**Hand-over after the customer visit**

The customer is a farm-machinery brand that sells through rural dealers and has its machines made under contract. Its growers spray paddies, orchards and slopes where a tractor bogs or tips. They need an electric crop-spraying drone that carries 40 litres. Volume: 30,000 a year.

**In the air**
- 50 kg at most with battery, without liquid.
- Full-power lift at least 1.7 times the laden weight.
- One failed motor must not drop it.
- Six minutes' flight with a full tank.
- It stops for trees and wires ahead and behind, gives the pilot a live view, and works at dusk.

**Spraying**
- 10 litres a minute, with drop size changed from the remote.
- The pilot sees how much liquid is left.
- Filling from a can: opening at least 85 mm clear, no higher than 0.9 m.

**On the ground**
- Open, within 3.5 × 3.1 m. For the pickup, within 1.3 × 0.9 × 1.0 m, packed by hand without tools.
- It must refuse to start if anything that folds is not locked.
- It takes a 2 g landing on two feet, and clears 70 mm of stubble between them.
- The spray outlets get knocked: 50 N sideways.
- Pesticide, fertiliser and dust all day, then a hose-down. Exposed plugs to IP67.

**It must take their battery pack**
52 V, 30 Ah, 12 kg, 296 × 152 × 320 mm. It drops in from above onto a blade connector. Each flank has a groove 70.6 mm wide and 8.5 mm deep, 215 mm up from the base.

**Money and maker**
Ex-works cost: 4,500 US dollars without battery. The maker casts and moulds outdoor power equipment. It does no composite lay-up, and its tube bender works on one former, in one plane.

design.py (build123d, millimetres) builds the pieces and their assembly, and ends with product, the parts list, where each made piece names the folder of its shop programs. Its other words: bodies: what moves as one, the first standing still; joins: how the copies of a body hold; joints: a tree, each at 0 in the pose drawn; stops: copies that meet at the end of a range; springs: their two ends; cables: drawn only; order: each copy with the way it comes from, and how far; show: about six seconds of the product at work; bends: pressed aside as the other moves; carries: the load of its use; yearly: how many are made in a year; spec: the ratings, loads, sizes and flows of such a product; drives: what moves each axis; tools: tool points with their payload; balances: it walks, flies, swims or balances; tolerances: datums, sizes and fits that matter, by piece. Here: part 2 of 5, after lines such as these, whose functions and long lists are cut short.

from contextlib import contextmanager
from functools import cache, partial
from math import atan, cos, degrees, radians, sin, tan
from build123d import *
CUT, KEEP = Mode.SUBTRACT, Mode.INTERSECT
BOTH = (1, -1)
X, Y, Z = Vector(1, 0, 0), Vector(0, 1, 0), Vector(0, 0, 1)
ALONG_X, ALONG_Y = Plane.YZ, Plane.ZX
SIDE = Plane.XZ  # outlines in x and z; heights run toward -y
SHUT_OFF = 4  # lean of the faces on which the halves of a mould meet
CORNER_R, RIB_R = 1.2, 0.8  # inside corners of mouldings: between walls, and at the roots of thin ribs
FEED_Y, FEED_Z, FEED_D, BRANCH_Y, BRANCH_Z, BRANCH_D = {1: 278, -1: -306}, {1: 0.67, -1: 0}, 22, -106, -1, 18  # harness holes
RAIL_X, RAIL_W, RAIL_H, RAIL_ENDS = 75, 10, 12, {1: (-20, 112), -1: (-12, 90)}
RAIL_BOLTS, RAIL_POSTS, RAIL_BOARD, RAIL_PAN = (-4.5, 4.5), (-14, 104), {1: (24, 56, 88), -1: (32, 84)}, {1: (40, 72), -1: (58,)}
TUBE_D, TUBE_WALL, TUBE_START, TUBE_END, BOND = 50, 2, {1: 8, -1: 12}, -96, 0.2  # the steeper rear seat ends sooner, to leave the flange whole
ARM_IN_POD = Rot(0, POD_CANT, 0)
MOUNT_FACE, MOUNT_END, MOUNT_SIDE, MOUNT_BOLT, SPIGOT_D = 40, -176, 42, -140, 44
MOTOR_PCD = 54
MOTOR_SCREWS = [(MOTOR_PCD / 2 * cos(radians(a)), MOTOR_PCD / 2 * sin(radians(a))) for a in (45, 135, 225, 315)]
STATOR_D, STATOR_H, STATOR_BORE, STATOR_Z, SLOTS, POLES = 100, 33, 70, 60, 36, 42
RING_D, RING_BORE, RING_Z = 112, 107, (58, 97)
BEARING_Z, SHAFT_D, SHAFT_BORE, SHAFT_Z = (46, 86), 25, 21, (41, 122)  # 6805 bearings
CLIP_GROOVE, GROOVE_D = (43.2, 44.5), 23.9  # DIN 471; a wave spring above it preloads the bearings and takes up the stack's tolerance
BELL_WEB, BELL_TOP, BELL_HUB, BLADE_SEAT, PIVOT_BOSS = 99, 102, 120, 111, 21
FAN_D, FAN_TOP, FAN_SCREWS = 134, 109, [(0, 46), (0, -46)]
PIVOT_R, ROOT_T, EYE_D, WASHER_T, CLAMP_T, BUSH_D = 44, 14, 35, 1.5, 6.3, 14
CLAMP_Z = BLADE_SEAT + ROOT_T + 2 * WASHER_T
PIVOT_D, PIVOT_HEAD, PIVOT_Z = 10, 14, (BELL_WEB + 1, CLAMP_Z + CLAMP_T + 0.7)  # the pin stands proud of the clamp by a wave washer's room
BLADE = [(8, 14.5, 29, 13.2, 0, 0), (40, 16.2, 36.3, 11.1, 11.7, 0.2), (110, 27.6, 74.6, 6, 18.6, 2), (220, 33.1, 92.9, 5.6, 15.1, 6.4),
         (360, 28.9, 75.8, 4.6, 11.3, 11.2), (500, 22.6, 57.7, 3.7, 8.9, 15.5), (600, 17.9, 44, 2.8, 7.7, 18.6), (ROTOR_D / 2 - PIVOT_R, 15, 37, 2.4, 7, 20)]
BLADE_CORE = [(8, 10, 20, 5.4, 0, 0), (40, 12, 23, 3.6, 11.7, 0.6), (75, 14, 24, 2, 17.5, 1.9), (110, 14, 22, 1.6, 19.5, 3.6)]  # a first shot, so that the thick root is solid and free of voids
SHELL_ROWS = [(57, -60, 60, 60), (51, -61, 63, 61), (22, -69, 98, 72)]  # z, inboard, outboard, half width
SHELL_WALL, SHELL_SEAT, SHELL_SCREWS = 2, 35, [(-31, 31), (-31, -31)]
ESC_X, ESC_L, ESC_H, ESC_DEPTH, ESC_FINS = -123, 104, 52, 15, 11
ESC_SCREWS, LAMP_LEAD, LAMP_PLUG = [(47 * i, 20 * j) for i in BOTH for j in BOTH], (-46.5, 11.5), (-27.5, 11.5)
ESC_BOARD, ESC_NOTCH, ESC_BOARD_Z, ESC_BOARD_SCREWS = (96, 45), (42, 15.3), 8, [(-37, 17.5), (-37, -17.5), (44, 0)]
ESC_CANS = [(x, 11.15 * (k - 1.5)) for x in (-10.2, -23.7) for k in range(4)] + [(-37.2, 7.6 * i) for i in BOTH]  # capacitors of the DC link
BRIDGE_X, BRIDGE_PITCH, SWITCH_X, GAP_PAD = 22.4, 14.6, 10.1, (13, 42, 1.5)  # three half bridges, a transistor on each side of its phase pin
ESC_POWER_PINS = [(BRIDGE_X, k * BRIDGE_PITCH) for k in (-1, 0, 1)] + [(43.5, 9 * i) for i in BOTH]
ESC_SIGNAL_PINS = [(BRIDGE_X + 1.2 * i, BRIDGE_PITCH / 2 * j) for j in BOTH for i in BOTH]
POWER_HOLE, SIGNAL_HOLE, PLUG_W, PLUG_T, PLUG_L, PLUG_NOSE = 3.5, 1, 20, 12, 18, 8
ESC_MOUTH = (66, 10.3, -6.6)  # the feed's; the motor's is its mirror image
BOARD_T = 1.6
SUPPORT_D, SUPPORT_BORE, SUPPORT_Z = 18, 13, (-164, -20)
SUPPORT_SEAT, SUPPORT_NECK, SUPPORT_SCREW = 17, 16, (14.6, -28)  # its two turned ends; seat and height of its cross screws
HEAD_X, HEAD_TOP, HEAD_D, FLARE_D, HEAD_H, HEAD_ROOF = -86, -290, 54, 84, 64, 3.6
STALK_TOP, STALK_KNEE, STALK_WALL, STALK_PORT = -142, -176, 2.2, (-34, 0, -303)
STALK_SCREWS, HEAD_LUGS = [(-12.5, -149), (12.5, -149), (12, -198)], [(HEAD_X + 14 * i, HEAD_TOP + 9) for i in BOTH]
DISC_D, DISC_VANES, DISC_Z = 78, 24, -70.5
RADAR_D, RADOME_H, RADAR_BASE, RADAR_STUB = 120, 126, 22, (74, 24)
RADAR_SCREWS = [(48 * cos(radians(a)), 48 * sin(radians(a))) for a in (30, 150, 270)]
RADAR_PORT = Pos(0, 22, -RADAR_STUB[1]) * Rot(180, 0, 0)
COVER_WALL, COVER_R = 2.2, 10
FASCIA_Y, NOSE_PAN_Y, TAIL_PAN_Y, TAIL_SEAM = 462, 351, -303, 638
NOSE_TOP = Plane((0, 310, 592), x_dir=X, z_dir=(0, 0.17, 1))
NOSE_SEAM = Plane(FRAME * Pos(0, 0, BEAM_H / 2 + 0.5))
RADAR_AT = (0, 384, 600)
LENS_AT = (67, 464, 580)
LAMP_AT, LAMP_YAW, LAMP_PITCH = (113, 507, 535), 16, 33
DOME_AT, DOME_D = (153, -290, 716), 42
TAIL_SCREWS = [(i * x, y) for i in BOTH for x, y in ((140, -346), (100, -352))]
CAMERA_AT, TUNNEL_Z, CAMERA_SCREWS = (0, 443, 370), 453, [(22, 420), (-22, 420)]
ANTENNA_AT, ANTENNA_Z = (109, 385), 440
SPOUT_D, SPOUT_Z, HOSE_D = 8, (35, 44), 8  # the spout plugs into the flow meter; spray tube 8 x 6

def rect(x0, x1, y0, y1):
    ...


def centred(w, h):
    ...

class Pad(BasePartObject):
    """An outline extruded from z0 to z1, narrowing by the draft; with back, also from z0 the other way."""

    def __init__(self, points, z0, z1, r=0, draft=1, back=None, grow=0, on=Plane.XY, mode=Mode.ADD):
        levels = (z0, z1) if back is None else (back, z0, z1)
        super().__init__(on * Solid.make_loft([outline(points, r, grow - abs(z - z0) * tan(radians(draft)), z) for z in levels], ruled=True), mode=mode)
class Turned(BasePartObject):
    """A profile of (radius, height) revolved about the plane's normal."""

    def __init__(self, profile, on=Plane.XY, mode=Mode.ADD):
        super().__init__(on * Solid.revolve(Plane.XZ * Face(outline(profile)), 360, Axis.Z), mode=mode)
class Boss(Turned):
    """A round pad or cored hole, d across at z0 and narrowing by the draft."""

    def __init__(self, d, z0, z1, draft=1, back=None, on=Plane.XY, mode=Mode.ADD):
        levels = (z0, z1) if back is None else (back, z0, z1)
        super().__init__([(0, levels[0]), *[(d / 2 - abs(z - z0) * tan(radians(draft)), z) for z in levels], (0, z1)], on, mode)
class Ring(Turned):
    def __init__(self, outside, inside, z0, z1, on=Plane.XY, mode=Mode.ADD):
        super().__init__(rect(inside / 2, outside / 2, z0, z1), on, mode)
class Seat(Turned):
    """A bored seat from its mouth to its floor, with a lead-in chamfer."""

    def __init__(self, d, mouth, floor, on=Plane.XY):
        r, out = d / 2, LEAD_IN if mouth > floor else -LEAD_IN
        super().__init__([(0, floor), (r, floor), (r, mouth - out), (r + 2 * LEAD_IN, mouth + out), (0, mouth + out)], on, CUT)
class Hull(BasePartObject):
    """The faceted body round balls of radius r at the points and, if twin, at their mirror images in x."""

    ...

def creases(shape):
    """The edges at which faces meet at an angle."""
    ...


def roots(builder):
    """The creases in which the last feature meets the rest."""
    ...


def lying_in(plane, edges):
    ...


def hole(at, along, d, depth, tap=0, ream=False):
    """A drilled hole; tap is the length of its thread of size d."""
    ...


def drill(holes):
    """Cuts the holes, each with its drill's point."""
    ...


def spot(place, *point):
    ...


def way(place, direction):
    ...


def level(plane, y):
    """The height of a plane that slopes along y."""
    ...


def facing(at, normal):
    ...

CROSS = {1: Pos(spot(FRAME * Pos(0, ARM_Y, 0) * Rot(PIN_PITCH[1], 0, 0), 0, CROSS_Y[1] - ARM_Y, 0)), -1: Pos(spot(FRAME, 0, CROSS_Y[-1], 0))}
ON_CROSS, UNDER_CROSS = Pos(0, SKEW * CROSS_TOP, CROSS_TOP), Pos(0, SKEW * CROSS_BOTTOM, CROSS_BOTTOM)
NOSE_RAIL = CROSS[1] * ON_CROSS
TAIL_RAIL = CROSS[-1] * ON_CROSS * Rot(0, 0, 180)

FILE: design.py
# ---- Motor pod ----

MOUNT_PORT, TRAY_SCREW = -36, (-158, 35, 25)  # where the leads leave the tube for the pod; the earthing screw on each tray
VENTS = [(x, 33 * i) for x in (-66, -88, -100) for i in BOTH]


def mount_cores():
    """The rooms of the tube, of the vent slots and of the support's hole."""
    with BuildPart() as tube:
        with Locations(ARM_IN_POD):
            Turned([(0, -27), (14, -27), (14.3, MOUNT_PORT), (20.5, MOUNT_PORT, 2), (22, TUBE_END), (23.8, TUBE_END), (23.8 + 1.6, TUBE_END - 160), (0, TUBE_END - 160)], on=ALONG_X)
    with BuildPart() as vents:
        with Locations(ARM_IN_POD):
            with Locations(*VENTS):
                Pad(centred(5.5, 11), 21.5, 32, 2.5, -2)
            Pad(rect(-108, -58, -41, 41), 31, 120, draft=-1)
    with BuildPart() as support:
        with Locations(ARM_IN_POD * Pos(2.2, 0, 0)):
            Boss(SUPPORT_SEAT - 3.5, SUPPORT_Z[1] + 2, -120, -1)
    return tube.part, vents.part, support.part


@cache
def cast_motor_mount():
    with BuildPart() as p:
        # Two motor flanges on a frame
        for up in BOTH:
            Pad(rect(-40, 40, up * (MOUNT_FACE - 6.5), up * (MOUNT_FACE + 0.8)), 0, 34, draft=0.6, back=-34, on=SIDE)
        Pad([(-35, 0), (-34.5, -22), (-22, -33, 10), (14, -33, 20), (32.6, -14, 20), (33, 0), (32.6, 14, 20), (14, 33, 20), (-22, 33, 10), (-34.5, 22)], -50, 50, draft=0, mode=KEEP)
        Pad(rect(-34.2, -29.5, -37, 37), 0, 22, draft=0.6, back=-22, on=SIDE)
        Pad(rect(26, 30, -37, 37), 0, 13, back=-13, on=SIDE)
        Pad([(-33, -39), (-33, 39), (-80, 26), (-80, -14)], 0, 2, back=-2, on=SIDE)
        Turned([(0, -36), (13, -36), (13, SUPPORT_Z[1]), (0, SUPPORT_Z[1] + 0.3)])
        with Locations((0, 0, SUPPORT_SCREW[1])):
            Boss(8.6, 0, SUPPORT_SCREW[0], 0.6, -SUPPORT_SCREW[0], on=SIDE)
        with Locations(*[(x, 0, z) for x, z in SHELL_SCREWS]):
            Boss(8, 0, SHELL_SEAT, 0.6, -SHELL_SEAT, on=SIDE)
        with Locations(ARM_IN_POD):
            # A tray on each side, which the controller closes
            tray = rect(MOUNT_END + 1, -52, -25, 25)
            Pad(tray, 0, MOUNT_SIDE, 4, 0.6, -MOUNT_SIDE, on=SIDE)
            for i in BOTH:
                Pad(tray, 14 * i, 50 * i, 4, -0.6, grow=-3, on=SIDE, mode=CUT)
                Pad(rect(-60, -45, -21, 21), 26 * i, 50 * i, draft=-1, on=SIDE, mode=CUT)
                with Locations(*[(ESC_X + x, 0, z) for x, z in ESC_SCREWS]):
                    Boss(7, MOUNT_SIDE * i, 10 * i, -0.6, on=SIDE)
                Pad(rect(TRAY_SCREW[0] - 3, TRAY_SCREW[0] + 3, 19.5, 23), (MOUNT_SIDE - 2) * i, 10 * i, draft=-0.6, on=SIDE)
            Turned([(0, MOUNT_END - 3), (28, MOUNT_END), (28, TUBE_END + 3), (25.5, TUBE_END + 8), (23.5, -33), (0, -32)], on=ALONG_X)
        add(mount_cores(), mode=CUT)
    return p.part


def tray_seats():
    x, y, z = TRAY_SCREW
    return [ARM_IN_POD * Pos(x, 0, z) * Rot(-0.6 * i, 0, 0) * Pos(0, i * y, 0) for i in BOTH]


def mount_holes():
    """In the motor flanges, and in the sides."""
    flanges = [hole((x, y, up * MOUNT_FACE), -up * Z, 5, 10, tap=8.5) for up in BOTH for x, y in MOTOR_SCREWS] + [hole((0, 0, -MOUNT_FACE), Z, SUPPORT_SEAT, 22, ream=True)]
    sides = [hole((x, i * SHELL_SEAT, z), -i * Y, 3, 10, tap=8) for i in BOTH for x, z in SHELL_SCREWS] + [hole((0, i * SUPPORT_SCREW[0], SUPPORT_SCREW[1]), -i * Y, 4, 10, tap=8.5) for i in BOTH]
    sides += [hole(spot(ARM_IN_POD, ESC_X + x, i * MOUNT_SIDE, z), -i * Y, 3, 10, tap=8) for i in BOTH for x, z in ESC_SCREWS]
    sides += [hole(spot(ARM_IN_POD, MOUNT_BOLT, 0, 28), way(ARM_IN_POD, -Z), 5.2, 57)]
    sides += [hole(at.position, way(at, -Z), 3, 8, tap=7) for at in tray_seats()]
    return flanges, sides


def make_motor_mount():
    with BuildPart() as p:
        add(cast_motor_mount())
        for up in BOTH:
            Turned([(0, up * (MOUNT_FACE - 2)), (SPIGOT_D / 2, up * (MOUNT_FACE - 2)), (SPIGOT_D / 2, up * MOUNT_FACE), (46, up * MOUNT_FACE), (46, up * 50), (0, up * 50)], mode=CUT)
        with Locations(ARM_IN_POD):
            Seat(TUBE_D + BOND, MOUNT_END, TUBE_END, on=ALONG_X)
        drill(sum(mount_holes(), []))
    return p.part


BASE_D, BASE_TOP, BASE_FLOOR, SEAT_D, SEAT_W = 73, STATOR_Z + STATOR_H, MOUNT_FACE + 4, 37, 7


def cast_motor_base():
    foot, seat, spigot = MOUNT_FACE - 0.5, SEAT_D / 2, SPIGOT_D / 2
    with BuildPart() as p:
        Turned([(seat - 0.4, foot - 1), (spigot + 0.5, foot - 1), (spigot + 0.6, foot), (37, foot), (36.7, STATOR_Z), (35.9, STATOR_Z + 0.5), (35.4, BASE_TOP), (33, BASE_TOP), (32.4, BASE_FLOOR, 1), (seat + 3.6, BASE_FLOOR, 0.6),
                (seat + 3, BASE_TOP), (seat - 0.4, BASE_TOP), (seat - 0.6, BEARING_Z[1] + 0.5), (seat - 1.1, BEARING_Z[1] + 0.5), (seat - 1.5, BEARING_Z[0] + SEAT_W - 0.5), (seat - 0.7, BEARING_Z[0] + SEAT_W - 0.5)])
        with PolarLocations(MOTOR_PCD / 2, 4):
            Pad(centred(13.5, 3), BASE_FLOOR - 1, 76, draft=0.6)
        with Locations(*MOTOR_SCREWS):
            Boss(5.5, BASE_FLOOR, foot, -2, mode=CUT)
    return p.part


def make_motor_base():
    with BuildPart() as p:
        add(cast_motor_base())
        Ring(90, STATOR_BORE - 0.06, STATOR_Z, 100, mode=CUT)
        Ring(90, BASE_D, 30, 100, mode=CUT)
        Ring(90, SPIGOT_D - 0.06, 30, MOUNT_FACE, mode=CUT)
        Ring(SEAT_D - 0.02, 0, 30, BEARING_Z[0] + SEAT_W, mode=CUT)
        Ring(SEAT_D - 0.02, 0, BEARING_Z[1], 100, mode=CUT)
        Boss(SEAT_D + 1, BASE_TOP, BASE_TOP - 1, 45, mode=CUT)
        Boss(SEAT_D + 1, MOUNT_FACE - 1.5, MOUNT_FACE - 0.5, 45, mode=CUT)
    return p.part


def make_stator():
    with BuildPart() as p:
        with BuildSketch():
            Circle(STATOR_D / 2)
            with PolarLocations(0, SLOTS, 180 / SLOTS):
                Polygon((38.5, -0.3), (48, -1.1), (51, -1.1), (51, 1.1), (48, 1.1), (38.5, 0.3), align=None, mode=CUT)
            Circle(STATOR_BORE / 2, mode=CUT)
        extrude(amount=STATOR_H)
        with PolarLocations(43.5, SLOTS):
            Pad(centred(9, 5.6), -3.5, STATOR_H + 3.5, draft=0)
    return p.part


def make_magnet_ring():
    with BuildPart() as p:
        Ring(RING_D, RING_BORE, *RING_Z)
        with PolarLocations(52.2, POLES):
            Pad(centred(3.2, 6.2), STATOR_Z, BASE_TOP, draft=0)
    return p.part


BELL_HOLES = [hole((i * PIVOT_R, 0, BLADE_SEAT), -Z, PIVOT_D, 13, ream=True) for i in BOTH] + [hole((x, y, FAN_TOP - 2), -Z, 3, 11, tap=9.5) for x, y in FAN_SCREWS]


def cast_bell():
    r, top = SHAFT_D / 2, BELL_HUB + 0.5
    with BuildPart() as p:
        Turned([(r - 0.6, BASE_TOP - 0.5), (r + 1.7, BASE_TOP - 0.5), (r + 1.8, 96), (r + 4.5, BELL_WEB), (50, BELL_WEB, 1), (50.5, 94), (53.9, 94), (54, 96.6), (56.4, 96.6), (56.5, BELL_TOP),
                (r + 4.5, BELL_TOP), (r + 4.2, top), (r - 0.3, top)])
        with PolarLocations(0, 2):
            Pad(rect(r + 3, 36, -2.5, 2.5), BELL_TOP - 1, FAN_TOP - 2.5, draft=2)
            with Locations((PIVOT_R, 0)):
                Boss(PIVOT_BOSS, BELL_TOP - 1, BLADE_SEAT, 1.5)
                Boss(PIVOT_D - 0.8, BLADE_SEAT, BELL_WEB, mode=CUT)
                Boss(PIVOT_HEAD + 0.4, PIVOT_Z[0], BASE_TOP, -1.5, mode=CUT)
        with Locations(*FAN_SCREWS):
            Boss(7.5, BELL_TOP - 1, FAN_TOP - 2, 2)
        with Locations(*MOTOR_SCREWS, *[(41 * cos(radians(a)), 41 * sin(radians(a))) for a in range(0, 360, 30) if a % 90]):
            Boss(12, BELL_TOP, BELL_WEB - 1, 3, mode=CUT)
    return p.part


def make_bell():
    with BuildPart() as p:
        add(cast_bell())
        Ring(130, RING_D, 90, 110, mode=CUT)
        Ring(130, RING_BORE - 0.06, 90, RING_Z[1], mode=CUT)
        Ring(SEAT_D, 0, 90, BASE_TOP, mode=CUT)
        Ring(SEAT_D, 0, BELL_HUB, 125, mode=CUT)
        Ring(SHAFT_D, 0, 90, 125, mode=CUT)
        drill(BELL_HOLES)
    return p.part


# Hollow shaft: lead-in, a journal on which the bearings slide, press seat, head
SHAFT = [(SHAFT_D / 2 + r, z) for r, z in ((-0.5, SHAFT_Z[0]), (-0.01, SHAFT_Z[0] + 0.5), (-0.01, BASE_TOP + 1), (0.02, BASE_TOP + 2), (0.02, BELL_HUB), (1.5, BELL_HUB), (1.5, SHAFT_Z[1]))]


def make_rotor_shaft():
    with BuildPart() as p:
        Turned([(SHAFT_BORE / 2, SHAFT_Z[0]), *SHAFT, (SHAFT_BORE / 2, SHAFT_Z[1])])
        Ring(30, GROOVE_D, *CLIP_GROOVE, mode=CUT)
    return p.part


def make_fan_disc():
    r = FAN_D / 2
    with BuildPart() as p:
        Turned([(17.5, FAN_TOP), (r - 3, FAN_TOP, 3), (r, FAN_TOP - 2), (r, FAN_TOP - 4), (r - 1.5, FAN_TOP - 4), (r - 4, FAN_TOP - 2), (17.5, FAN_TOP - 2)])
        with PolarLocations(r - 5.5, 18):
            Pad(centred(9, 1.5), FAN_TOP - 1.8, FAN_TOP - 9)
        with PolarLocations(PIVOT_R, 2):
            Ring(PIVOT_BOSS + 0.5, 0, FAN_TOP - 2, FAN_TOP, mode=CUT)
        with Locations(*FAN_SCREWS):
            Ring(3.4, 0, FAN_TOP - 2, FAN_TOP, mode=CUT)
    return p.part


CLAMP_HOLES = [hole((i * PIVOT_R, 0, CLAMP_T), -Z, PIVOT_D, CLAMP_T + 2, ream=True) for i in BOTH]


def cast_blade_clamp():
    with BuildPart() as p:
        Pad([(i * x, i * y, r) for i in BOTH for x, y, r in ((30, -13, 20), (57, -13, 12.9), (57, 13, 12.9), (30, 13, 20), (0, 29.5, 24))], 0, CLAMP_T, draft=4)
        Boss(43, 0, FAN_TOP + 0.3 - CLAMP_Z, 1.5)
        Boss(38, FAN_TOP - CLAMP_Z, 2, 2, mode=CUT)
        Boss(22, CLAMP_T, 0, 1, mode=CUT)
        with PolarLocations(PIVOT_R, 2):
            Boss(9, CLAMP_T, 0, 2, mode=CUT)
    return p.part


def make_blade_clamp():
    with BuildPart() as p:
        add(cast_blade_clamp())
        drill(CLAMP_HOLES)
    return p.part


def make_blade_pin():
    """Pressed through the bell from below. Its plain shank takes the blade's pull in double shear, between bell and clamp"""
    r, (head, top) = PIVOT_D / 2, PIVOT_Z
    with BuildPart() as p:
        Turned([(0, head - 2), (PIVOT_HEAD / 2, head - 2), (PIVOT_HEAD / 2, head), (r + 0.01, head), (r + 0.01, BLADE_SEAT), (r - 0.02, BLADE_SEAT + 1), (r - 0.02, top - 0.3), (r - 0.3, top), (0, top)])
        drill([hole((0, 0, top), -Z, 6, 9.5)])
    return p.part


def make_blade_bolt():
    """Tightens on the pin's end, so that the wave washer alone sets the blade's friction."""
    with BuildPart() as p:
        Turned([(0, -8), (3, -8), (3, 0), (9.5, 0), (9.5, 1.4), (8, 2.8), (0, 2.8)])
        with BuildSketch(Plane.XY.offset(2.8)):
            RegularPolygon(2, 6, major_radius=False)
        extrude(amount=-2.4, mode=CUT)
    return p.part


def make_hub_cap():
    with BuildPart() as p:
        Turned([(0, 4), (18.5, 3.5, 2), (19, 0), (11.1, 0), (11.05, 2 - CLAMP_T), (11.6, 1.9 - CLAMP_T), (10.7, -7), (9.3, -7), (9.1, 1.8), (0, 2)])
    return p.part


def blade_section(span, lead, chord, thick, pitch, rise, hand):
    """Upper and lower surface of a cambered aerofoil, with a land at each edge."""
    steps = (0, 0.03, 0.1, 0.22, 0.4, 0.6, 0.8, 1)
    blunt = 1 / (1 + (span / 40) ** 4)  # the root's section is fuller
    depth = [a + blunt * (b - a) for a, b in zip((0, 0.42, 0.76, 0.97, 0.97, 0.75, 0.42, 0), (0, 0.38, 0.68, 0.9, 0.98, 0.93, 0.72, 0))]
    camber = min(pitch, 8) / 8 * 0.14 * chord
    return [[Vector(span, hand * (lead - s * chord * cos(radians(pitch))), rise + (lead - s * chord) * sin(radians(pitch)) + camber * s * (1 - s) + up * (0.5 + d * (thick - 1) / 2)) for s, d in zip(steps, depth)] for up in BOTH]


def aerofoil(rows, hand):
    """hand 1 turns anticlockwise, seen from above."""
    sections = []
    for row in rows:
        top, under = blade_section(*row, hand)
        sections.append(Wire([Edge.make_spline(top, parameters=list(range(8))), Edge.make_line(top[-1], under[-1]), Edge.make_spline(under[::-1], parameters=list(range(8))), Edge.make_line(under[0], top[0])]))
    return Solid.make_loft(sections)


def moulded_blade_core(hand, cored=True):
    with BuildPart() as p:
        add(aerofoil(BLADE_CORE, hand))
        Boss(EYE_D - 8, 0, 3, back=-3)
        Boss(BUSH_D + 4, 0, ROOT_T / 2, back=-ROOT_T / 2)
        if cored:
            for up in BOTH:  # the web between the two pins is the gate, and is drilled out
                Boss(BUSH_D - 0.6, up, up * ROOT_T, -1, mode=CUT)
    return p.part


BUSH_SEAT = hole((0, 0, ROOT_T / 2 + 2), -Z, BUSH_D, ROOT_T + 4, ream=True)


def make_blade_core(hand):
    with BuildPart() as p:
        add(moulded_blade_core(hand))
        drill([BUSH_SEAT])
    return p.part


def moulded_blade(hand):
    with BuildPart() as p:
        add(aerofoil(BLADE, hand))
        Boss(EYE_D, 0, ROOT_T / 2, back=-ROOT_T / 2)
        Ring(BUSH_D - 0.05, 0, -ROOT_T, ROOT_T, mode=CUT)
    return p.part


def make_blade(hand):
    with BuildPart() as p:
        add(moulded_blade(hand))
        add(moulded_blade_core(hand, cored=False), mode=CUT)
    return p.part


def pod_body(wall=0):
    rows = [*[(-z, *r) for z, *r in SHELL_ROWS], *SHELL_ROWS[::-1]]
    with BuildPart() as p:
        for z, inboard, outboard, half in rows:
            with BuildSketch(Plane.XY.offset(z)), Locations(((inboard + outboard) / 2, 0)):
                Ellipse((outboard - inboard) / 2 - wall * 1.2 + 0.5, half - wall)
        loft(ruled=True)
        if wall == SHELL_WALL:
            fillet([edge for edge in creases(p.part) if abs(edge.center().Z) < SHELL_ROWS[1][0] - 1], 2 * CORNER_R)
    return p.part


SHELL_NOTCH = rect(-90, -44, -26, 26)


def pod_span(side):
    with BuildPart() as p:
        Pad([(side * y, i * z) for i in BOTH for y, z in ((0.1, 56.5), (80, 55.6))[::i]], -120, 120, draft=0, on=ALONG_X)
    return p.part


def pod_notch(side):
    with BuildPart() as p:
        with Locations(ARM_IN_POD):
            Pad(SHELL_NOTCH, -side * (MOUNT_SIDE + 0.6), side, draft=-1, on=SIDE)
        Pad(rect(-90, -40, -32, 36), -side * 3, side, draft=-3, on=SIDE)
    return p.part


def make_pod_shell(side):
    with BuildPart() as p:
        add(pod_body())
        add(pod_body(SHELL_WALL), mode=CUT)
        with BuildPart():
            with Locations(*[(x, 0, z) for x, z in SHELL_SCREWS]):
                Boss(10.5, side * SHELL_SEAT, side * 80, -1, on=ALONG_Y)
            add(pod_body(SHELL_WALL / 2), mode=KEEP)
        fillet(roots(p), RIB_R)
        add(pod_span(side), mode=KEEP)
        add(pod_notch(side), mode=CUT)
        with Locations(*[(x, 0, z) for x, z in SHELL_SCREWS]):
            Boss(7, side * (SHELL_SEAT + 2), side * 80, -1, on=ALONG_Y, mode=CUT)
            Ring(3.4, 0, side * SHELL_SEAT, side * 40, on=ALONG_Y, mode=CUT)
    return p.part


CASE_HOLES = [hole((x, y, ESC_BOARD_Z), Z, 3, 6.5, tap=5.5) for x, y in ESC_BOARD_SCREWS]
CASE_LANDS = [(BRIDGE_X + i * SWITCH_X, 0, ESC_BOARD_Z) for i in BOTH]


def case_hollow(mode):
    Pad(centred(ESC_L - 5, ESC_H - 5), 0, ESC_DEPTH - 2.3, 2, 2, mode=mode)


def cast_controller_case():
    """z outward from the mount's side."""
    with BuildPart() as p:
        Pad(centred(ESC_L, ESC_H), 0, ESC_DEPTH, 4, 1.5)
        case_hollow(CUT)
        with Locations(*CASE_LANDS):
            Pad(centred(*GAP_PAD[:2]), GAP_PAD[2], 5.5, 1, -2)
        with Locations((2.8, 0)), GridLocations(5.6, 0, 15, 1):
            Pad(centred(2.2, ESC_H - 2), ESC_DEPTH - 1, ESC_DEPTH + ESC_FINS, draft=2)
        with Locations(*ESC_BOARD_SCREWS):
            Boss(6.6, ESC_DEPTH - 1, ESC_DEPTH + 1.5, 2, ESC_BOARD_Z)
        with Locations(*ESC_SCREWS):
            Boss(8, 0, ESC_DEPTH - 1, -1)
            Boss(3.4, ESC_DEPTH, 0, -1, mode=CUT)
        with Locations(LAMP_LEAD):
            Boss(4, ESC_DEPTH, ESC_BOARD_Z, -2, mode=CUT)
    return p.part


def make_controller_case():
    with BuildPart() as p:
        add(cast_controller_case())
        drill(CASE_HOLES)
    return p.part


def make_thermal_pad():
    with BuildPart() as p:
        Pad(centred(*GAP_PAD[:2]), 0, GAP_PAD[2], 1, 0)
    return p.part


def plug_nose(poles, play=0, mode=Mode.ADD):
    """Enters toward -z, with a barb on each flank. Its round corners key it, differently for two and three poles."""
    radii = (3.5, 3.5, 0.5, 0.5) if poles == 2 else (3.5, 0.5, 0.5, 3.5)
    Pad([(*at, r) for at, r in zip(centred(PLUG_W - 3, PLUG_T - 3), radii)], 0, -PLUG_NOSE - play, draft=0, grow=play, mode=mode)
    flank = PLUG_T / 2 - 1.5
    Pad([(-flank, -5), (flank, -5), (flank + 0.45, -2), (-flank - 0.45, -2)], -2 - play, 2 + play, draft=0, grow=play, on=ALONG_X, mode=mode)


def make_plug(poles, length=PLUG_L):
    with BuildPart() as p:
        Pad(centred(PLUG_W, PLUG_T), 0, length, 2, 0)
        plug_nose(poles)
    return p.part


def solder_pins(power, signal, z0, z1):
    for places, d in ((power, POWER_HOLE), (signal, SIGNAL_HOLE)):
        with Locations(*places):
            Ring(d - 0.1, 0, z0, z1)


def controller_mouth(poles):
    x, y, z = ESC_MOUTH
    return Pos(x, y if poles == 2 else -y, z) * Location(ALONG_X)


def make_controller_socket():
    """Stands in the potting, and reaches over the case's rim toward the pod"""
    x, y, z = ESC_MOUTH
    half = [(18.5, 18), (30, 18), (34, 13.5), (52, 13.5), (52, y + PLUG_W / 2), (x, y + PLUG_W / 2)]
    with BuildPart() as p:
        Pad(half + [(u, -v) for u, v in half[::-1]], z - PLUG_T / 2, 3, draft=0)
        Pad(rect(48, x, -30, 30), z + PLUG_T / 2, 3, draft=0, mode=CUT)
        solder_pins(ESC_POWER_PINS, ESC_SIGNAL_PINS, 3, ESC_BOARD_Z + 1)
        with Locations(ESC_BOARD_SCREWS[2]):
            Ring(6.5, 0, 3, ESC_BOARD_Z - BOARD_T)
            Hole(1.6)
        for poles in (2, 3):
            with Locations(controller_mouth(poles)):
                plug_nose(poles, 0.05, CUT)
    return p.part


def make_potting():
    """Fills the case to under its rim, over every joint of the board; only cans and socket stand out."""
    with BuildPart() as p:
        case_hollow(Mode.ADD)
        Pad(centred(ESC_L, ESC_H), 1, 3.6, draft=0, mode=KEEP)
        add([cast_controller_case(), make_controller_socket()], mode=CUT)
        with Locations(*ESC_CANS):
            Hole(5.1)
        with Locations(*ESC_SCREWS, ESC_BOARD_SCREWS[2]):
            Hole(2.5)
    return p.part


def make_arm_lamp():
    with BuildPart() as p:
        Pad(centred(11, ESC_H - 2), 0, 3, 3, 0)
        Pad(centred(11, 30), 3, 11, 3, 8)
        with GridLocations(0, 8, 1, 3):
            Pad(centred(5, 5), 11, 10.4, 1, 0, mode=CUT)
        with GridLocations(0, 40, 1, 2):
            Hole(1.7)
    return p.part


# ---- Atomizer ----

SUPPORT_GROOVE, SUPPORT_KEY = (-160, -156), hole((0, SUPPORT_NECK / 2, -149), -Y, 4, SUPPORT_D)  # carry and clock the stalk
SUPPORT_LOCK = hole((0, SUPPORT_SEAT / 2, SUPPORT_SCREW[1]), -Y, 4.1, SUPPORT_D)  # takes the tips of the mount's two cross screws


def support_ends():
    """Profiles of the press seat with its shoulder, and of the neck for the stalk."""
    r, seat, neck, (bottom, top) = SUPPORT_D / 2, SUPPORT_SEAT / 2 + 0.015, SUPPORT_NECK / 2, SUPPORT_Z
    return [(seat - 0.4, top), (seat, top - 1), (seat, 2 - MOUNT_FACE), (r, 2 - MOUNT_FACE)], [(neck, bottom), (neck, STALK_TOP + 0.5), (r, STALK_TOP + 2.5)]


def make_support_tube():
    """Cold-drawn; stands still inside the lower rotor's shaft"""
    seat, neck = support_ends()
    with BuildPart() as p:
        Turned([(SUPPORT_BORE / 2, SUPPORT_Z[0]), *neck, *seat[::-1], (SUPPORT_BORE / 2, SUPPORT_Z[1])])
        Ring(20, SUPPORT_NECK - 1, *SUPPORT_GROOVE, mode=CUT)
        drill([SUPPORT_KEY, SUPPORT_LOCK])
    return p.part


@cache
def stalk_body(wall=0):
    with BuildPart() as p:
        Turned([(0, STALK_TOP - wall), (17 - wall, STALK_TOP - wall - 0.3), (16.5 - wall, STALK_KNEE - 12 + wall, 12 - wall), (0, STALK_KNEE - 12.5 + wall)])
        Hull([(x, 2 * i, z) for i in BOTH for x, z in ((-8, -174), (-2, -180), (HEAD_X - 8, -270), (HEAD_X + 2, -274))], 13 - wall, twin=False)
        Hull([(x, 7 * i, z) for i in BOTH for x, z in ((4, -172), (15, -176), (16, -210), (-23, -298), (-46, -298), (-62, -262))], 5 - wall, twin=False)
        if not wall:
            fillet(roots(p), RIB_R)
        Hull([(HEAD_X + i * x, j * y, HEAD_TOP + z) for i in BOTH for j in BOTH for x, y, z in ((20, 0, 4), (18, 12, 4.3), (19, 0, 16), (17, 12, 14))], 4 - wall, twin=False)
    return p.part


def stalk_ports():
    """For the support tube above, and for the lead and the hose below."""
    with BuildPart() as p:
        Ring(SUPPORT_NECK, 0, SUPPORT_GROOVE[1], STALK_TOP + 50)
        with Locations((HEAD_X, 0, HEAD_TOP), STALK_PORT):
            Ring(12, 0, -50, 4)
    return p.part


def make_stalk_half(face):
    """face 1 has the screws' heads, -1 their threads."""
    with BuildPart() as p:
        add(stalk_body())
        add(stalk_body(STALK_WALL), mode=CUT)
        with BuildPart():
            Pad(rect(-20, 20, SUPPORT_GROOVE[0] + 0.2, SUPPORT_GROOVE[1] - 0.2), 0, -20 * face, draft=-1, on=SIDE)
            with Locations((0, 0, SUPPORT_KEY["at"].Z)):
                Boss(4.6, 0, 20 * face, -1, on=ALONG_Y)
            for screws, start in ((STALK_SCREWS, 0), (HEAD_LUGS, 2)):
                with Locations(*[(x, 0, z) for x, z in screws]):
                    Boss(9.5 if face > 0 else 9, start * face, 20 * face, -1, on=ALONG_Y)
            add(stalk_body(STALK_WALL / 2), mode=KEEP)
        split(bisect_by=Plane((0, 0.1 * face, 0), z_dir=face * Y))
        add(stalk_ports(), mode=CUT)
        Ring(SUPPORT_NECK - 1, 0, *SUPPORT_GROOVE, mode=CUT)
        with Locations((0, 0, SUPPORT_KEY["at"].Z)):
            Boss(SUPPORT_KEY["d"] - 0.05, 8 * face, SUPPORT_BORE / 2 * face, on=ALONG_Y)
        for x, z in HEAD_LUGS:
            Pad(rect(x - 4.3, x + 4.3, HEAD_TOP - 1, z), 0, -2.1 * face, draft=0, on=SIDE, mode=CUT)
        with Locations(*[(x, 0, z) for x, z in STALK_SCREWS + HEAD_LUGS]):
            if face > 0:
                Ring(3.2, 0, 0, 5, on=ALONG_Y, mode=CUT)
                Boss(6, 4, 20, -1, on=ALONG_Y, mode=CUT)
            else:
                Ring(2.3, 0, -10, 0, on=ALONG_Y, mode=CUT)
        for x, z in STALK_SCREWS[:2] if face > 0 else []:
            Pad(rect(x, 2 * x, z - 2.6, z + 2.6), -4, -20, draft=-1, on=SIDE, mode=CUT)  # the neck's counterbores open to the side
    return p.part


HEAD_SCREWS, HEAD_INLET, HEAD_SEAL = [(14, 14), (-14, -14)], -40, -13
HEAD_FLANK = [facing((0, y, z), Y) for y, z in ((26.5, -7.5), (27.15, -44))]  # screws that clock the motor and hold the distributor
HEAD_HOLES = [hole((x - HEAD_X, 2, z - HEAD_TOP), -Y, 3.2, 5) for x, z in HEAD_LUGS] + [hole((HEAD_D / 2, 0, HEAD_INLET), -X, 8.2, 4)] + [hole(at.position, -Y, 3.2, 4) for at in HEAD_FLANK]
DISTRIBUTOR_HOLE = hole(spot(HEAD_FLANK[1], 0, 0, -2.6), -Y, 2.3, 7)

def moulded_atomizer_head():
    """A chamber for the liquid, closed above by the motor's flange and below by the distributor."""
    r, flare = HEAD_D / 2, FLARE_D / 2
    with BuildPart() as p:
        Turned([(4, 0), (r - 0.7, 0, 2), (r + 0.2, -50, 4), (flare - 0.3, -57, 2), (flare, -HEAD_H), (flare - 2, -HEAD_H), (flare - 2.3, -58.6, CORNER_R), (r - 0.1, -52.6, 0.6), (r - 0.5, -63), (r - 2, -63), (r - 3, -HEAD_ROOF, CORNER_R), (4, -HEAD_ROOF)])
        with Locations(*[(x - HEAD_X, 0) for x, _ in HEAD_LUGS]):
            Pad(centred(8, 4), 0, 13.5, draft=0.6)
        with Locations(*HEAD_SCREWS):
            Ring(3.4, 0, -HEAD_ROOF, 0, mode=CUT)
            Boss(6.4, 0, -HEAD_ROOF / 2, 3, mode=CUT)
    return p.part


def make_atomizer_head():
    with BuildPart() as p:
        add(moulded_atomizer_head())
        drill(HEAD_HOLES)
    return p.part


def moulded_distributor():
    """A funnel whose mouth leaves a ring gap of 0.5 round the disc's hub. The gap backs the liquid up, so that it runs out evenly all round"""
    r, mouth = HEAD_D / 2 - 2.03, DISC_Z + 4.5
    with BuildPart() as p:
        Turned([(r, -HEAD_H), (r - 0.1, 6 - HEAD_H), (r - 1.7, 6 - HEAD_H), (r - 1.8, 2.4 - HEAD_H), (6.1, 1.6 - HEAD_H), (6, mouth), (7.6, mouth), (8, -HEAD_H)])
        Pad(rect(-3.4, 3.4, r - 5.2, r - 0.25), 1 - HEAD_H, DISTRIBUTOR_HOLE["at"].Z + 3.5)
    return p.part


def make_distributor():
    with BuildPart() as p:
        add(moulded_distributor())
        drill([DISTRIBUTOR_HOLE])
    return p.part


def make_atomizer_motor():
    with BuildPart() as p:
        Turned([(0, -HEAD_ROOF), (23.5, -HEAD_ROOF, CORNER_R), (23.5, HEAD_SEAL - 3), (18, HEAD_SEAL - 3), (18, -46, 3), (3.03, -46), (3.03, -25), (0, -25)])
        Ring(50, 44.6, HEAD_SEAL - 1.7, HEAD_SEAL + 1.7, mode=CUT)  # O-ring 44 x 2.5, thick enough to follow the wet head as it swells
        drill([hole((x, y, -HEAD_ROOF), -Z, 3, 8) for x, y in HEAD_SCREWS] + [hole(HEAD_FLANK[0].position, -Y, 3, 9.5)])
    return p.part


def make_atomizer_shaft():
    with BuildPart() as p:
        add(make_motor_shaft(6, DISC_Z + 2.5, -25))
        drill([hole((0, 0, DISC_Z + 2.5), Z, 3, 8)])
    return p.part


def make_atomizer_disc():
    with BuildPart() as p:
        Turned([(1.7, DISC_Z), (DISC_D / 2, DISC_Z), (DISC_D / 2, DISC_Z + 2), (5.6, DISC_Z + 2, 1), (5.3, DISC_Z + 9), (1.7, DISC_Z + 9)])
        with PolarLocations(31, DISC_VANES):
            Pad(centred(15, 1.3), DISC_Z + 1.5, DISC_Z + 6)
        add(make_motor_shaft(6.05, DISC_Z + 2.5, -25), mode=CUT)
    return p.part


ELBOW_TIP = Pos(7, 0, 0) * Rot(0, 35, 0) * Pos(0, 0, 14)


def make_hose_elbow():
    with BuildPart() as p:
        Ring(11, 0, 0.1, 3, on=ALONG_X)
        for d, mode in ((8, Mode.ADD), (5.5, CUT)):
            Ring(d, 0, -7.4, 7, on=ALONG_X, mode=mode)
            with Locations(ELBOW_TIP):
                Ring(d - 0.4, 0, -14, 0, mode=mode)
            with Locations((7, 0, 0)):
                Sphere(d * 0.75, mode=mode)
        with Locations(ELBOW_TIP):
            Ring(11.5, 5.1, -10, 0)
            Ring(HOSE_D + 0.1, 6, -8, 0, mode=CUT)  # the tube, 8 x 6, goes over the nipple and under the clamping ring
    return p.part


# ---- Nose ----

def under_top(x, y):
    return x, y, level(NOSE_TOP.offset(-COVER_R), y)


def on_seam(x, y):
    return x, y, level(NOSE_SEAM, y)


def lamp_place(side):
    """On the lamp's facet: z outward, x level."""
    return Pos(side * LAMP_AT[0], *LAMP_AT[1:]) * Rot(0, 0, -side * LAMP_YAW) * Rot(-90, 0, 0)


def lamp_floor(side):
    """The floor of the lamp's well: z forward."""
    return lamp_place(side) * Rot(0, 0, 90 - 90 * side) * LAMP_BACK


LAMP_BACK, LAMP_SCREWS = Rot(0, -LAMP_YAW, 0) * Pos(0, 0, -20), [(-16, 0), (16, 0)]
NOSE_FLANK = [on_seam(174, 345), on_seam(152, FASCIA_Y), (124, FASCIA_Y, 428)]
NOSE = [under_top(146, 222), under_top(134, 478), on_seam(179, 208), (148, 472, 538), *NOSE_FLANK, (128, 335, 436),
        *[tuple(spot(lamp_place(1), x, y, -COVER_R)) for x, y in centred(66, 26)]]
NOSE_TUNNEL = [(x, y, z) for x, z in ((62, TUNNEL_Z - COVER_R), (84, 400)) for y in (300, FASCIA_Y)] + [(66, 540, TUNNEL_Z - 6), (88, 540, 402)]
TUNNEL_ROOF = Pos(0, 300, TUNNEL_Z) * Rot(degrees(atan((COVER_R - 6) / 240)), 0, 0) * Pos(0, -300, 0)
CAMERA = TUNNEL_ROOF * Pos(0, CAMERA_AT[1], CAMERA_AT[2] - TUNNEL_Z)
NOSE_CHIN = [(103, 440, 412), (125, 440, 412), (104, 470, 413), (124, 470, 413), (101, 430, 440), (127, 430, 440), (102, 471, 440), (126, 471, 440)]
NOSE_BROW = [(56, 512, 575), (62, 490, 440), (100, 560, 575), (110, 540, 440)]
NOSE_RELIEF = [(-215, 140), (215, 140), (76, 298), (-76, 298)]


@cache
def nose_body(wall=0):
    with BuildPart() as p:
        Hull(NOSE, COVER_R - wall)
        Hull(NOSE_TUNNEL, COVER_R + wall, mode=CUT)
        Hull(NOSE_BROW, COVER_R + wall, mode=CUT)
        Pad(NOSE_RELIEF, 620, 480, 30, 1.5, grow=wall, mode=CUT)
        if wall == COVER_WALL:
            fillet(creases(p.part), CORNER_R)
        for side in BOTH:
            Hull([(side * x, y, z) for x, y, z in NOSE_CHIN], 4 - wall, twin=False)
            if not wall:
                fillet(roots(p), RIB_R)
    return p.part


NOSE_POSTS = [(i * RAIL_X, NOSE_RAIL.position.Y + y) for i in BOTH for y in RAIL_POSTS]
NOSE_PAN_POSTS = [(i * RAIL_X, NOSE_RAIL.position.Y + y) for i in BOTH for y in RAIL_PAN[1]]
FASCIA_SCREWS = [(i * x, z) for i in BOTH for x, z in ((45, 472), (112, 458))]
FASCIA_TAB = 3
BAFFLE_Y, BAFFLE_TOP = (NOSE_PAN_Y + 3, NOSE_PAN_Y + 4.4), 486  # keeps spray from under the cross member
FLANK_SCREWS = {"Fascia": ((158.5, 471.5, 535), (0.98, 0.2, 0.07)), "Nose cover": ((180.7, 358.5, 534), (0.94, 0.17, 0.31))}  # place, and the way that the flank faces


def flank_seats(name):
    (x, y, z), (u, v, w) = FLANK_SCREWS[name]
    return [facing((side * x, y, z), (side * u, v, w)) * Pos(0, 0, 0.05) for side in BOTH]


def flank_holes(name, d=3.2, start=0, depth=3):
    return [hole(spot(at, 0, 0, -start), way(at, -Z), d, depth) for at in flank_seats(name)]


def duct_place(side):
    """On the lower flank of the nose: z outward, x rearward."""
    a, b, c = (Vector(side * x, y, z) for x, y, z in NOSE_FLANK)
    normal = (c - a).cross(b - a).normalized() * side
    flank = Plane(b + normal * COVER_R, x_dir=a - b, z_dir=normal)
    return Location(flank) * Pos(64, side * 21, 0)


DUCT_SCREWS, DUCT_PORT = [(-52, 7), (-52, -7)], -34
BELLOWS_IN_DUCT = Pos(-1.7, 0, 16) * Rot(0, 84, 0)


def nose_cover_span():
    with BuildPart() as p:
        Pad([(100, 500), (FASCIA_Y, 500), (FASCIA_Y - 1.5, 640), (100, 640)], -250, 250, draft=0, on=ALONG_X)
    return p.part


def moulded_nose_cover():
    with BuildPart() as p:
        add(nose_body())
        add(nose_body(COVER_WALL), mode=CUT)
        split(bisect_by=NOSE_SEAM)
        add(nose_cover_span(), mode=KEEP)
        with BuildPart():
            with Locations(*NOSE_POSTS):
                Boss(8, NOSE_RAIL.position.Z + RAIL_H, 600, -0.6)
            split(bisect_by=NOSE_TOP.offset(-1), keep=Keep.BOTTOM)
        with Locations(*NOSE_POSTS):
            Boss(4.4, NOSE_RAIL.position.Z + RAIL_H, 600, -0.6, mode=CUT)
        with Locations(RADAR_AT[:2]):
            Boss(112, 560, 610, -1, mode=CUT)
        with Locations(*[(i * (LENS_AT[0] - 6), LENS_AT[1] - 22) for i in BOTH]):
            Boss(14, 560, 610, -1, mode=CUT)
    return p.part


def make_nose_cover():
    with BuildPart() as p:
        add(moulded_nose_cover())
        drill(flank_holes("Nose cover"))
    return p.part


def nose_pan_holes():
    flank = [hole(spot(duct_place(i), x, y, 0), way(duct_place(i), -Z), d, 3) for i in BOTH for x, y, d in [(*at, 3.2) for at in DUCT_SCREWS] + [(DUCT_PORT, 0, 16)]]
    tabs = [h for name in FLANK_SCREWS for h in flank_holes(name, 2.3, COVER_WALL, 7)]
    return flank + tabs + [hole((x, FASCIA_Y, z), -Y, 3.2, 6) for x, z in FASCIA_SCREWS]


def under_fascia_tab(side):
    with BuildPart() as p:
        Pad([(side * x, FASCIA_Y + y) for x, y in ((150, 3.5), (160, 1.5), (160, 18), (150, 18))], 530, 450, draft=-SHUT_OFF)
    return p.part


def nose_pan_span():
    """Its rear end is drafted for the core, its front end for the cavity."""
    with BuildPart() as p:
        Pad([(NOSE_PAN_Y, 400), (FASCIA_Y - 1.4, 400), (FASCIA_Y + 0.3, 560), (NOSE_PAN_Y + 1.7, 560)], -250, 250, draft=0, on=ALONG_X)
    return p.part


def moulded_nose_pan():
    rail = NOSE_RAIL.position.Z
    with BuildPart() as p:
        add(nose_body())
        with BuildPart(mode=CUT) as room:
            add(nose_body(COVER_WALL))
            Pad(rect(-200, 200, *BAFFLE_Y), BAFFLE_TOP, 410, draft=-0.6, mode=CUT)
            fillet([edge for edge in creases(room.part) if abs(edge.center().Y - BAFFLE_Y[0]) < 3 and edge.center().Z < BAFFLE_TOP - 0.1], RIB_R)
        split(bisect_by=NOSE_SEAM, keep=Keep.BOTTOM)
        with BuildPart():
            with Locations(*NOSE_PAN_POSTS):
                Boss(12.5, rail, 410, -0.6)
            with Locations(*[(i * ANTENNA_AT[0], ANTENNA_AT[1]) for i in BOTH]):
                Boss(13, ANTENNA_Z, 410, -1)
            for x, z in FASCIA_SCREWS:
                Pad(rect(x - 7, x + 7, FASCIA_Y - 2 - FASCIA_TAB, FASCIA_Y - 2), z + 6, 410, 1, -0.6)
            add(nose_body(COVER_WALL / 2), mode=KEEP)
        fillet(roots(p), CORNER_R)
        add(nose_pan_span(), mode=KEEP)
        with BuildPart():
            # Tabs that rise behind the fascia and the cover, for the screws in the flanks
            for side in BOTH:
                Pad([(side * x, y) for x, y in ((154.6, 453), (158, 453), (158, 459), (155.6, 472), (154.2, 476), (151, 476), (154.6, 459))], 539, 470, draft=-0.6)
                add(under_fascia_tab(side), mode=CUT)
                Pad(rect(side * 173.8, side * 200, 354, 362.5), 519, 410, draft=-0.6)
            add(nose_body(COVER_WALL / 2), mode=KEEP)
        with BuildPart():
            for side in BOTH:
                Pad([(side * x, y) for x, y in ((173.9, 354.1), (178.4, 354.1), (177, 362.4), (173.9, 362.4))], 518.5, 537.5, draft=0.6)
            with BuildPart(mode=KEEP):
                add(nose_body(COVER_WALL + 0.15))
                Pad(rect(-200, 200, 350, 370), 515, 526, draft=0)
        with Locations(*NOSE_PAN_POSTS):
            Boss(8.5, rail - 3, 410, -0.6, mode=CUT)
            Ring(4.5, 0, rail - 4, rail, mode=CUT)
        with Locations(*[(i * ANTENNA_AT[0], ANTENNA_AT[1]) for i in BOTH]):
            Boss(9.2, ANTENNA_Z - 2.5, 410, -0.6, mode=CUT)
            Ring(6.3, 0, ANTENNA_Z - 3, ANTENNA_Z, mode=CUT)
        with Locations(*CAMERA_SCREWS):
            Ring(4.5, 0, TUNNEL_Z, TUNNEL_Z + 6, mode=CUT)
        with Locations((0, 430)):
            Ring(12, 0, TUNNEL_Z, TUNNEL_Z + 6, mode=CUT)
    return p.part


def make_nose_pan():
    with BuildPart() as p:
        add(moulded_nose_pan())
        drill(nose_pan_holes())
    return p.part


def lamp_well():
    with BuildPart() as p:
        Pad(centred(53, 20), 0, 40, 9.5, -0.6)
        fillet(lying_in(Plane.XY, p.edges()), CORNER_R)
    return p.part


def moulded_fascia():
    with BuildPart() as p:
        add(nose_body())
        with BuildPart(mode=CUT) as room:
            add(nose_body(COVER_WALL))
            for floor in map(lamp_floor, BOTH):
                Pad(centred(57, 24), -2, 40, 11.5, -0.6, on=Plane(floor), mode=CUT)
                fillet([edge for edge in room.edges(Select.LAST) if all(spot(floor.inverse(), edge @ t).Z > 0 for t in (0, 1))], RIB_R)
        split(bisect_by=ALONG_Y.offset(FASCIA_Y))
        with BuildPart():
            with Locations(*[(x, FASCIA_Y - 2, z) for x, z in FASCIA_SCREWS]):
                Boss(6, 0.1, 60, -0.6, on=ALONG_Y)
            add(nose_body(COVER_WALL / 2), mode=KEEP)
        with Locations(*[(i * x, 0, 417) for i in BOTH for x in (104.5, 123.5)]):
            Pad(centred(12, 2.2), 473.2, 483, 0.8, on=ALONG_Y)  # cheeks on the chin
        with Locations(*[(x, FASCIA_Y - 2, z) for x, z in FASCIA_SCREWS]):
            Boss(2.4, 0, 17, 0.5, on=ALONG_Y, mode=CUT)
        with Locations(*[lamp_floor(i) for i in BOTH]):
            add(lamp_well(), mode=CUT)
            Ring(8, 0, -2, 0, mode=CUT)
            with Locations(*LAMP_SCREWS):
                Ring(3.4, 0, -2, 0, mode=CUT)
    return p.part


def make_fascia():
    with BuildPart() as p:
        add(moulded_fascia())
        drill(flank_holes("Fascia"))
    return p.part


def make_lamp_unit():
    with BuildPart() as p:
        with Locations(LAMP_BACK):
            Pad(centred(52, 19), 0, 44, 9, 0)
            chamfer(lying_in(Plane(LAMP_BACK), p.edges()), 1)
            with Locations(*LAMP_SCREWS):
                Ring(3, 0, 0, 8, mode=CUT)
        split(bisect_by=Plane.XY, keep=Keep.BOTTOM)
        Pad(centred(66, 28), 0, 2.5, 13.5, 20)
        with GridLocations(LAMP_PITCH, 0, 2, 1):
            Ring(19, 0, -2, 3, mode=CUT)
    return p.part


def make_lamp_lens():
    with BuildPart() as p:
        Turned([(0, -2), (9.5, -2), (9.5, 2), (8, 2), (4, -0.5), (3, 1.5), (0, 2)])
    return p.part


def make_stereo_eye():
    with BuildPart() as p:
        Turned([(0, -8), (4, -8), (4, 0.25), (8, 0.25), (7.5, 2), (5, 2), (4, 0.5), (0, 1.2)])
    return p.part


def duct_notch():
    with BuildPart() as p:
        Pad([(-12.5, -1), (12.5, -1), (10.5, 27.2, 10.9), (-10.5, 27.2, 10.9)], -8, 30, draft=0, on=ALONG_X)
    return p.part


def make_cable_duct():
    plan = [(0, -21, 3), (0, 21, 3), (-40, 21, 20), (-61, 13, 6), (-61, -13, 6), (-40, -21, 20)]
    roof = [(10, -5), (10, 34), (-28, 34, 20), (-70, 10), (-70, -5)]
    with BuildPart() as p:
        Pad(plan, 0, 36, draft=6)
        Pad(roof, -30, 30, draft=0, on=SIDE, mode=KEEP)
        with BuildPart(mode=CUT) as room:
            Pad([(x, y, r if x else 0) for x, y, r in plan], 0, 36, draft=6, grow=-2)
            Pad(roof, -30, 30, draft=0, grow=-2, on=SIDE, mode=KEEP)
            fillet([edge for edge in creases(room.part) if edge.center().Z > 1], CORNER_R)
        with BuildPart():
            with Locations(*DUCT_SCREWS):
                Boss(6, 0, 30, -0.6)
            Pad(roof, -30, 30, draft=0, grow=-1, on=SIDE, mode=KEEP)
        with Locations(*DUCT_SCREWS):
            Boss(2.4, 0, 15, 0.5, mode=CUT)
        add(duct_notch(), mode=CUT)
    return p.part


FOLDS = [(r, z + 6 * k) for k in range(9) for r, z in ((14, 1.5), (14, 2.5), (12, 4.5), (12, 5.5))]


def bellows_core():
    with BuildPart() as p:
        Turned([(0, -4.5), (9.4, -4.5), (9.5, 1.5), *[(r - 1.6, z) for r, z in FOLDS], (10.4, 90), (0, 90)])
    return p.part


def make_bellows():
    with BuildPart() as p:
        Turned([(0, -4.5), (13, -4.5), (13, -2.1), (10.9, -2.1), (10.9, 0.1), (13, 0.1), *FOLDS, (12, 56), (0, 56)])
        add(bellows_core(), mode=CUT)
    return p.part


def make_camera_bracket():
    """A box under the nose with a bar across its front; z = 0 is the roof of the tunnel."""
    with BuildPart() as p:
        for plan, top in (([(-70, 440), (70, 440), (70, 458), (30, 470), (-30, 470), (-70, 458)], -42), (rect(-33, 33, 410, 450), 0)):
            Pad(plan, -54, top, 5, 0.6)
            Pad(plan, -52, top, 5, -0.6, grow=-2.6, mode=CUT)
        with Locations(*CAMERA_SCREWS):
            Boss(8, 0, -53, -0.6)
            fillet(lying_in(Plane.XY.offset(-52), p.edges()), CORNER_R)
            Boss(3.4, 0, -24, 0.5, mode=CUT)
            Boss(5, -54, -27, mode=CUT)
        with Locations((16, 443), (-16, 443), (58, 450), (-58, 450)):
            Ring(3.4, 0, -55, -51, mode=CUT)
        with Locations((0, 430)):
            Ring(10, 0, -55, -51, mode=CUT)
    return p.part


def make_camera_yoke():
    top = TUNNEL_Z - 54 - CAMERA_AT[2]
    with BuildPart() as p:
        Pad(rect(-40, 24, -18, 12), top, top - 6, 3, 0)
        for x0, x1 in ((-38, -20), (20, 24)):
            Pad([(-14, -14, 11), (14, -14, 11), (10, top - 1), (-10, top - 1)], x0, x1, draft=0, on=ALONG_X)
        Ring(6.1, 0, -28, 25, on=ALONG_X, mode=CUT)
        drill([hole((16 * i, 0, top), -Z, 3, 7) for i in BOTH])
    return p.part


def make_pilot_camera():
    with BuildPart() as p:
        Pad(centred(30, 30), -19.5, 19.5, 9, 0, on=ALONG_X)
        Ring(6, 0, -27.8, 24, on=ALONG_X)
        Turned([(0, 10), (12, 10), (12, 19), (8, 19), (7, 17), (0, 18)], on=ALONG_Y)
    return p.part


def make_radio_antenna():
    with BuildPart() as p:
        Turned([(0, 4), (3, 4), (3, -2.5), (4.45, -2.5), (4.6, -19), (4.4, -104, 4), (0, -104)])
    return p.part


DECK_T = 2
DECK = [(-86, 303), (86, 303), (88, 474), (-88, 474)]


def lens_pod(side):
    x, y, z = LENS_AT
    return [(side * (x + dx), y + dy, z + dz) for dx, dy, dz in ((-1, 12, 0), (1, 12, 0), (-1, -6, -0.6), (1, -6, -0.6), (-8, 12, -30), (8, 12, -30), (-4, -62, -18), (4, -62, -18))]


@cache
def deck_body(wall=0):
    with BuildPart() as p:
        for side in BOTH:
            Hull(lens_pod(side), 12 - wall, twin=False)
        split(bisect_by=Plane((0, LENS_AT[1] - wall, LENS_AT[2]), z_dir=(0, -1, -0.03)))
        if wall:
            fillet(creases(p.part), RIB_R)
        with Locations(RADAR_AT):
            Turned([(0, -40), (75 - wall, -40), (64 - wall, -wall, 3 - wall), (0, -wall)])
        if not wall:
            fillet(roots(p), CORNER_R)
    return p.part


def deck_seat(y):
    return round(level(NOSE_TOP, y)) + (5 if y < RADAR_AT[1] else 14)


def moulded_radar_deck():
    with BuildPart() as p:
        Pad(DECK, 555, 610, 8)
        split(bisect_by=NOSE_TOP.offset(DECK_T), keep=Keep.BOTTOM)
        add(deck_body())
        fillet([edge for edge in lying_in(NOSE_TOP.offset(DECK_T), p.edges()) if edge.distance_to(deck_body()) < 0.01], CORNER_R)
        add(deck_body(DECK_T), mode=CUT)
        for x, y in NOSE_POSTS:
            with Locations((x, y)):
                Boss(9, deck_seat(y), 560, -1)
                fillet([edge for edge in roots(p) if edge.center().Z > level(NOSE_TOP, y)], CORNER_R)
                Boss(4.4, deck_seat(y), 560, -0.6, mode=CUT)
        split(bisect_by=NOSE_TOP)
        with Locations(RADAR_AT):
            Ring(RADAR_STUB[0] + 1, 0, -4, 1, mode=CUT)
            with Locations(*RADAR_SCREWS):
                Ring(4.5, 0, -4, 1, mode=CUT)
    return p.part


EYE_HOLES = [hole((i * LENS_AT[0], *LENS_AT[1:]), -Y, 8.2, 3) for i in BOTH]


def make_radar_deck():
    with BuildPart() as p:
        add(moulded_radar_deck())
        drill(EYE_HOLES)
    return p.part


def make_radome(pip=False):
    r = RADAR_D / 2
    with BuildPart() as p:
        Turned([(r - 2.2, 0), (r, 0), (r - 2.5, RADOME_H, 7), (0, RADOME_H), (0, RADOME_H - 2.2), (r - 4.7, RADOME_H - 2.2, 4.8)])
        if pip:
            Boss(14, RADOME_H, RADOME_H + 18)
            Boss(9.6, RADOME_H - 3, RADOME_H + 16, mode=CUT)
    return p.part


def make_radar():
    with BuildPart() as p:
        Turned([(0, -RADAR_STUB[1]), (RADAR_STUB[0] / 2, -RADAR_STUB[1], 3), (RADAR_STUB[0] / 2, 0), (RADAR_D / 2, 0), (RADAR_D / 2, RADAR_BASE), (RADAR_D / 2 - 2.3, RADAR_BASE), (RADAR_D / 2 - 2.4, RADAR_BASE + 6), (0, RADAR_BASE + 6)])
        Ring(RADAR_D + 1, RADAR_D - 2, 12, 13.5, mode=CUT)
        with Locations(RADAR_PORT):
            round_nose(0.05, CUT)
        Pad(centred(96, 30), RADAR_BASE, RADAR_BASE + 112, 4, 0)  # antenna array
        drill([hole((x, y, 0), Z, 4, 11) for x, y in RADAR_SCREWS])
    return p.part


# ---- Tail ----

TAIL = [(176, -258, TAIL_SEAM), (183, -322, TAIL_SEAM), (150, -368, TAIL_SEAM), (170, -262, 670), (172, -312, 668), (92, -262, 686), (92, -304, 686), (136, -358, 660), (168, -290, 598), (168, -322, 598), (138, -358, 598)]
TAIL_WELLS = [(62, -230, 688), (62, -340, 688), (90, -230, 730), (90, -340, 730)], [(61, -280, 699), (55, -390, 651), (89, -280, 745), (83, -410, 695)]
TAIL_EAVE, TAIL_FLOOR, CONNECTOR_H = 650, 588, 44
TAIL_PORT, TAIL_DRAIN = (-122, -322, TAIL_FLOOR), (0, -352, TAIL_FLOOR)  # for the rear radar's lead, and for water
CONNECTOR, STRIKE = CROSS[-1] * ON_CROSS, rect(-16, 16, -26, 0)
TAIL_PAN_POSTS = [tuple(spot(TAIL_RAIL, i * RAIL_X, y, 0))[:2] for i in BOTH for y in RAIL_PAN[-1]]


@cache
def tail_body(wall=0):
    with BuildPart() as p:
        Hull(TAIL, COVER_R - wall)
        hull = p.part.shell()
        for points in TAIL_WELLS:
            Hull(points, COVER_R + wall, mode=CUT)
        if wall == COVER_WALL:
            fillet([edge for edge in creases(p.part) if hull.distance_to(edge @ 0.5) < 0.01], CORNER_R)
        r, domes = DOME_D / 2 - wall, [(i * DOME_AT[0], *DOME_AT[1:]) for i in BOTH]
        if not wall:
            with BuildPart() as collars:
                add(p.part)
                with Locations(*domes):
                    Turned([(0, -48), (r + 5, -48), (r + 4, -8), (0, -8)])
                fillet(roots(collars), CORNER_R)
                split(bisect_by=Plane.XY.offset(DOME_AT[2] - 29), keep=Keep.BOTTOM)
        with Locations(*domes):
            Turned([(0, -48), (r + 5, -48), (r + 4.5, -28 - wall, RIB_R), (r, -28 - wall, RIB_R), (r - 1, -wall, 5 - wall), (0, -wall)])
    return p.part


def tail_shell():
    with BuildPart() as p:
        add(tail_body())
        add(tail_body(COVER_WALL), mode=CUT)
    return p.part


def under_eave():
    lean = (TAIL_EAVE - TAIL_SEAM) * tan(radians(SHUT_OFF))
    with BuildPart() as p:
        Pad([(TAIL_PAN_Y, TAIL_SEAM), (-200, TAIL_SEAM), (-200, TAIL_EAVE), (TAIL_PAN_Y + lean, TAIL_EAVE)], -250, 250, draft=0, on=ALONG_X)
    return p.part


def make_tail_cover():
    with BuildPart() as p:
        add(tail_shell())
        split(bisect_by=Plane.XY.offset(TAIL_SEAM))
        add(under_eave(), mode=CUT)
        with BuildPart():
            with Locations(*TAIL_SCREWS):
                Boss(7.5, TAIL_SEAM, 700, -0.6)
            add(tail_body(COVER_WALL / 2), mode=KEEP)
        fillet(roots(p), RIB_R)
        with Locations(*TAIL_SCREWS):
            Boss(3.4, TAIL_SEAM, TAIL_SEAM + 30, 0.5, mode=CUT)
        with Locations(CONNECTOR):
            Pad(centred(85, 21), CONNECTOR_H + 4, CONNECTOR_H - 8, 9, mode=CUT)
            Pad(STRIKE, CONNECTOR_H + 4, CONNECTOR_H - 8, 3, grow=0.5, mode=CUT)
            with Locations((0, -22)), GridLocations(78, 0, 2, 1):
                Boss(4.5, CONNECTOR_H, CONNECTOR_H - 2, 10, mode=CUT)
    return p.part


def tail_pan_span():
    with BuildPart() as p:
        Pad([(-500, TAIL_FLOOR - 5), (TAIL_PAN_Y, TAIL_FLOOR - 5), (TAIL_PAN_Y - 0.6, TAIL_SEAM), (-500, TAIL_SEAM)], -250, 250, draft=0, on=ALONG_X)
    return p.part


def make_tail_pan():
    with BuildPart() as p:
        add(tail_shell())
        add(tail_pan_span(), mode=KEEP)
        for posts, top in ((TAIL_SCREWS, TAIL_SEAM), (TAIL_PAN_POSTS, TAIL_RAIL.position.Z)):
            with Locations(*posts):
                Boss(13, top, TAIL_FLOOR + 1.5, -0.6)
                fillet(p.edges(Select.NEW).filter_by(GeomType.CIRCLE), CORNER_R)
                Boss(9, top - 3, TAIL_FLOOR - 1, -0.6, mode=CUT)
                Ring(4.5, 0, top - 4, top, mode=CUT)
        for at, d in ((TAIL_PORT, BRANCH_D), (TAIL_DRAIN, 3)):
            with Locations(at):
                Ring(d, 0, -1, COVER_WALL + 1, mode=CUT)
    return p.part
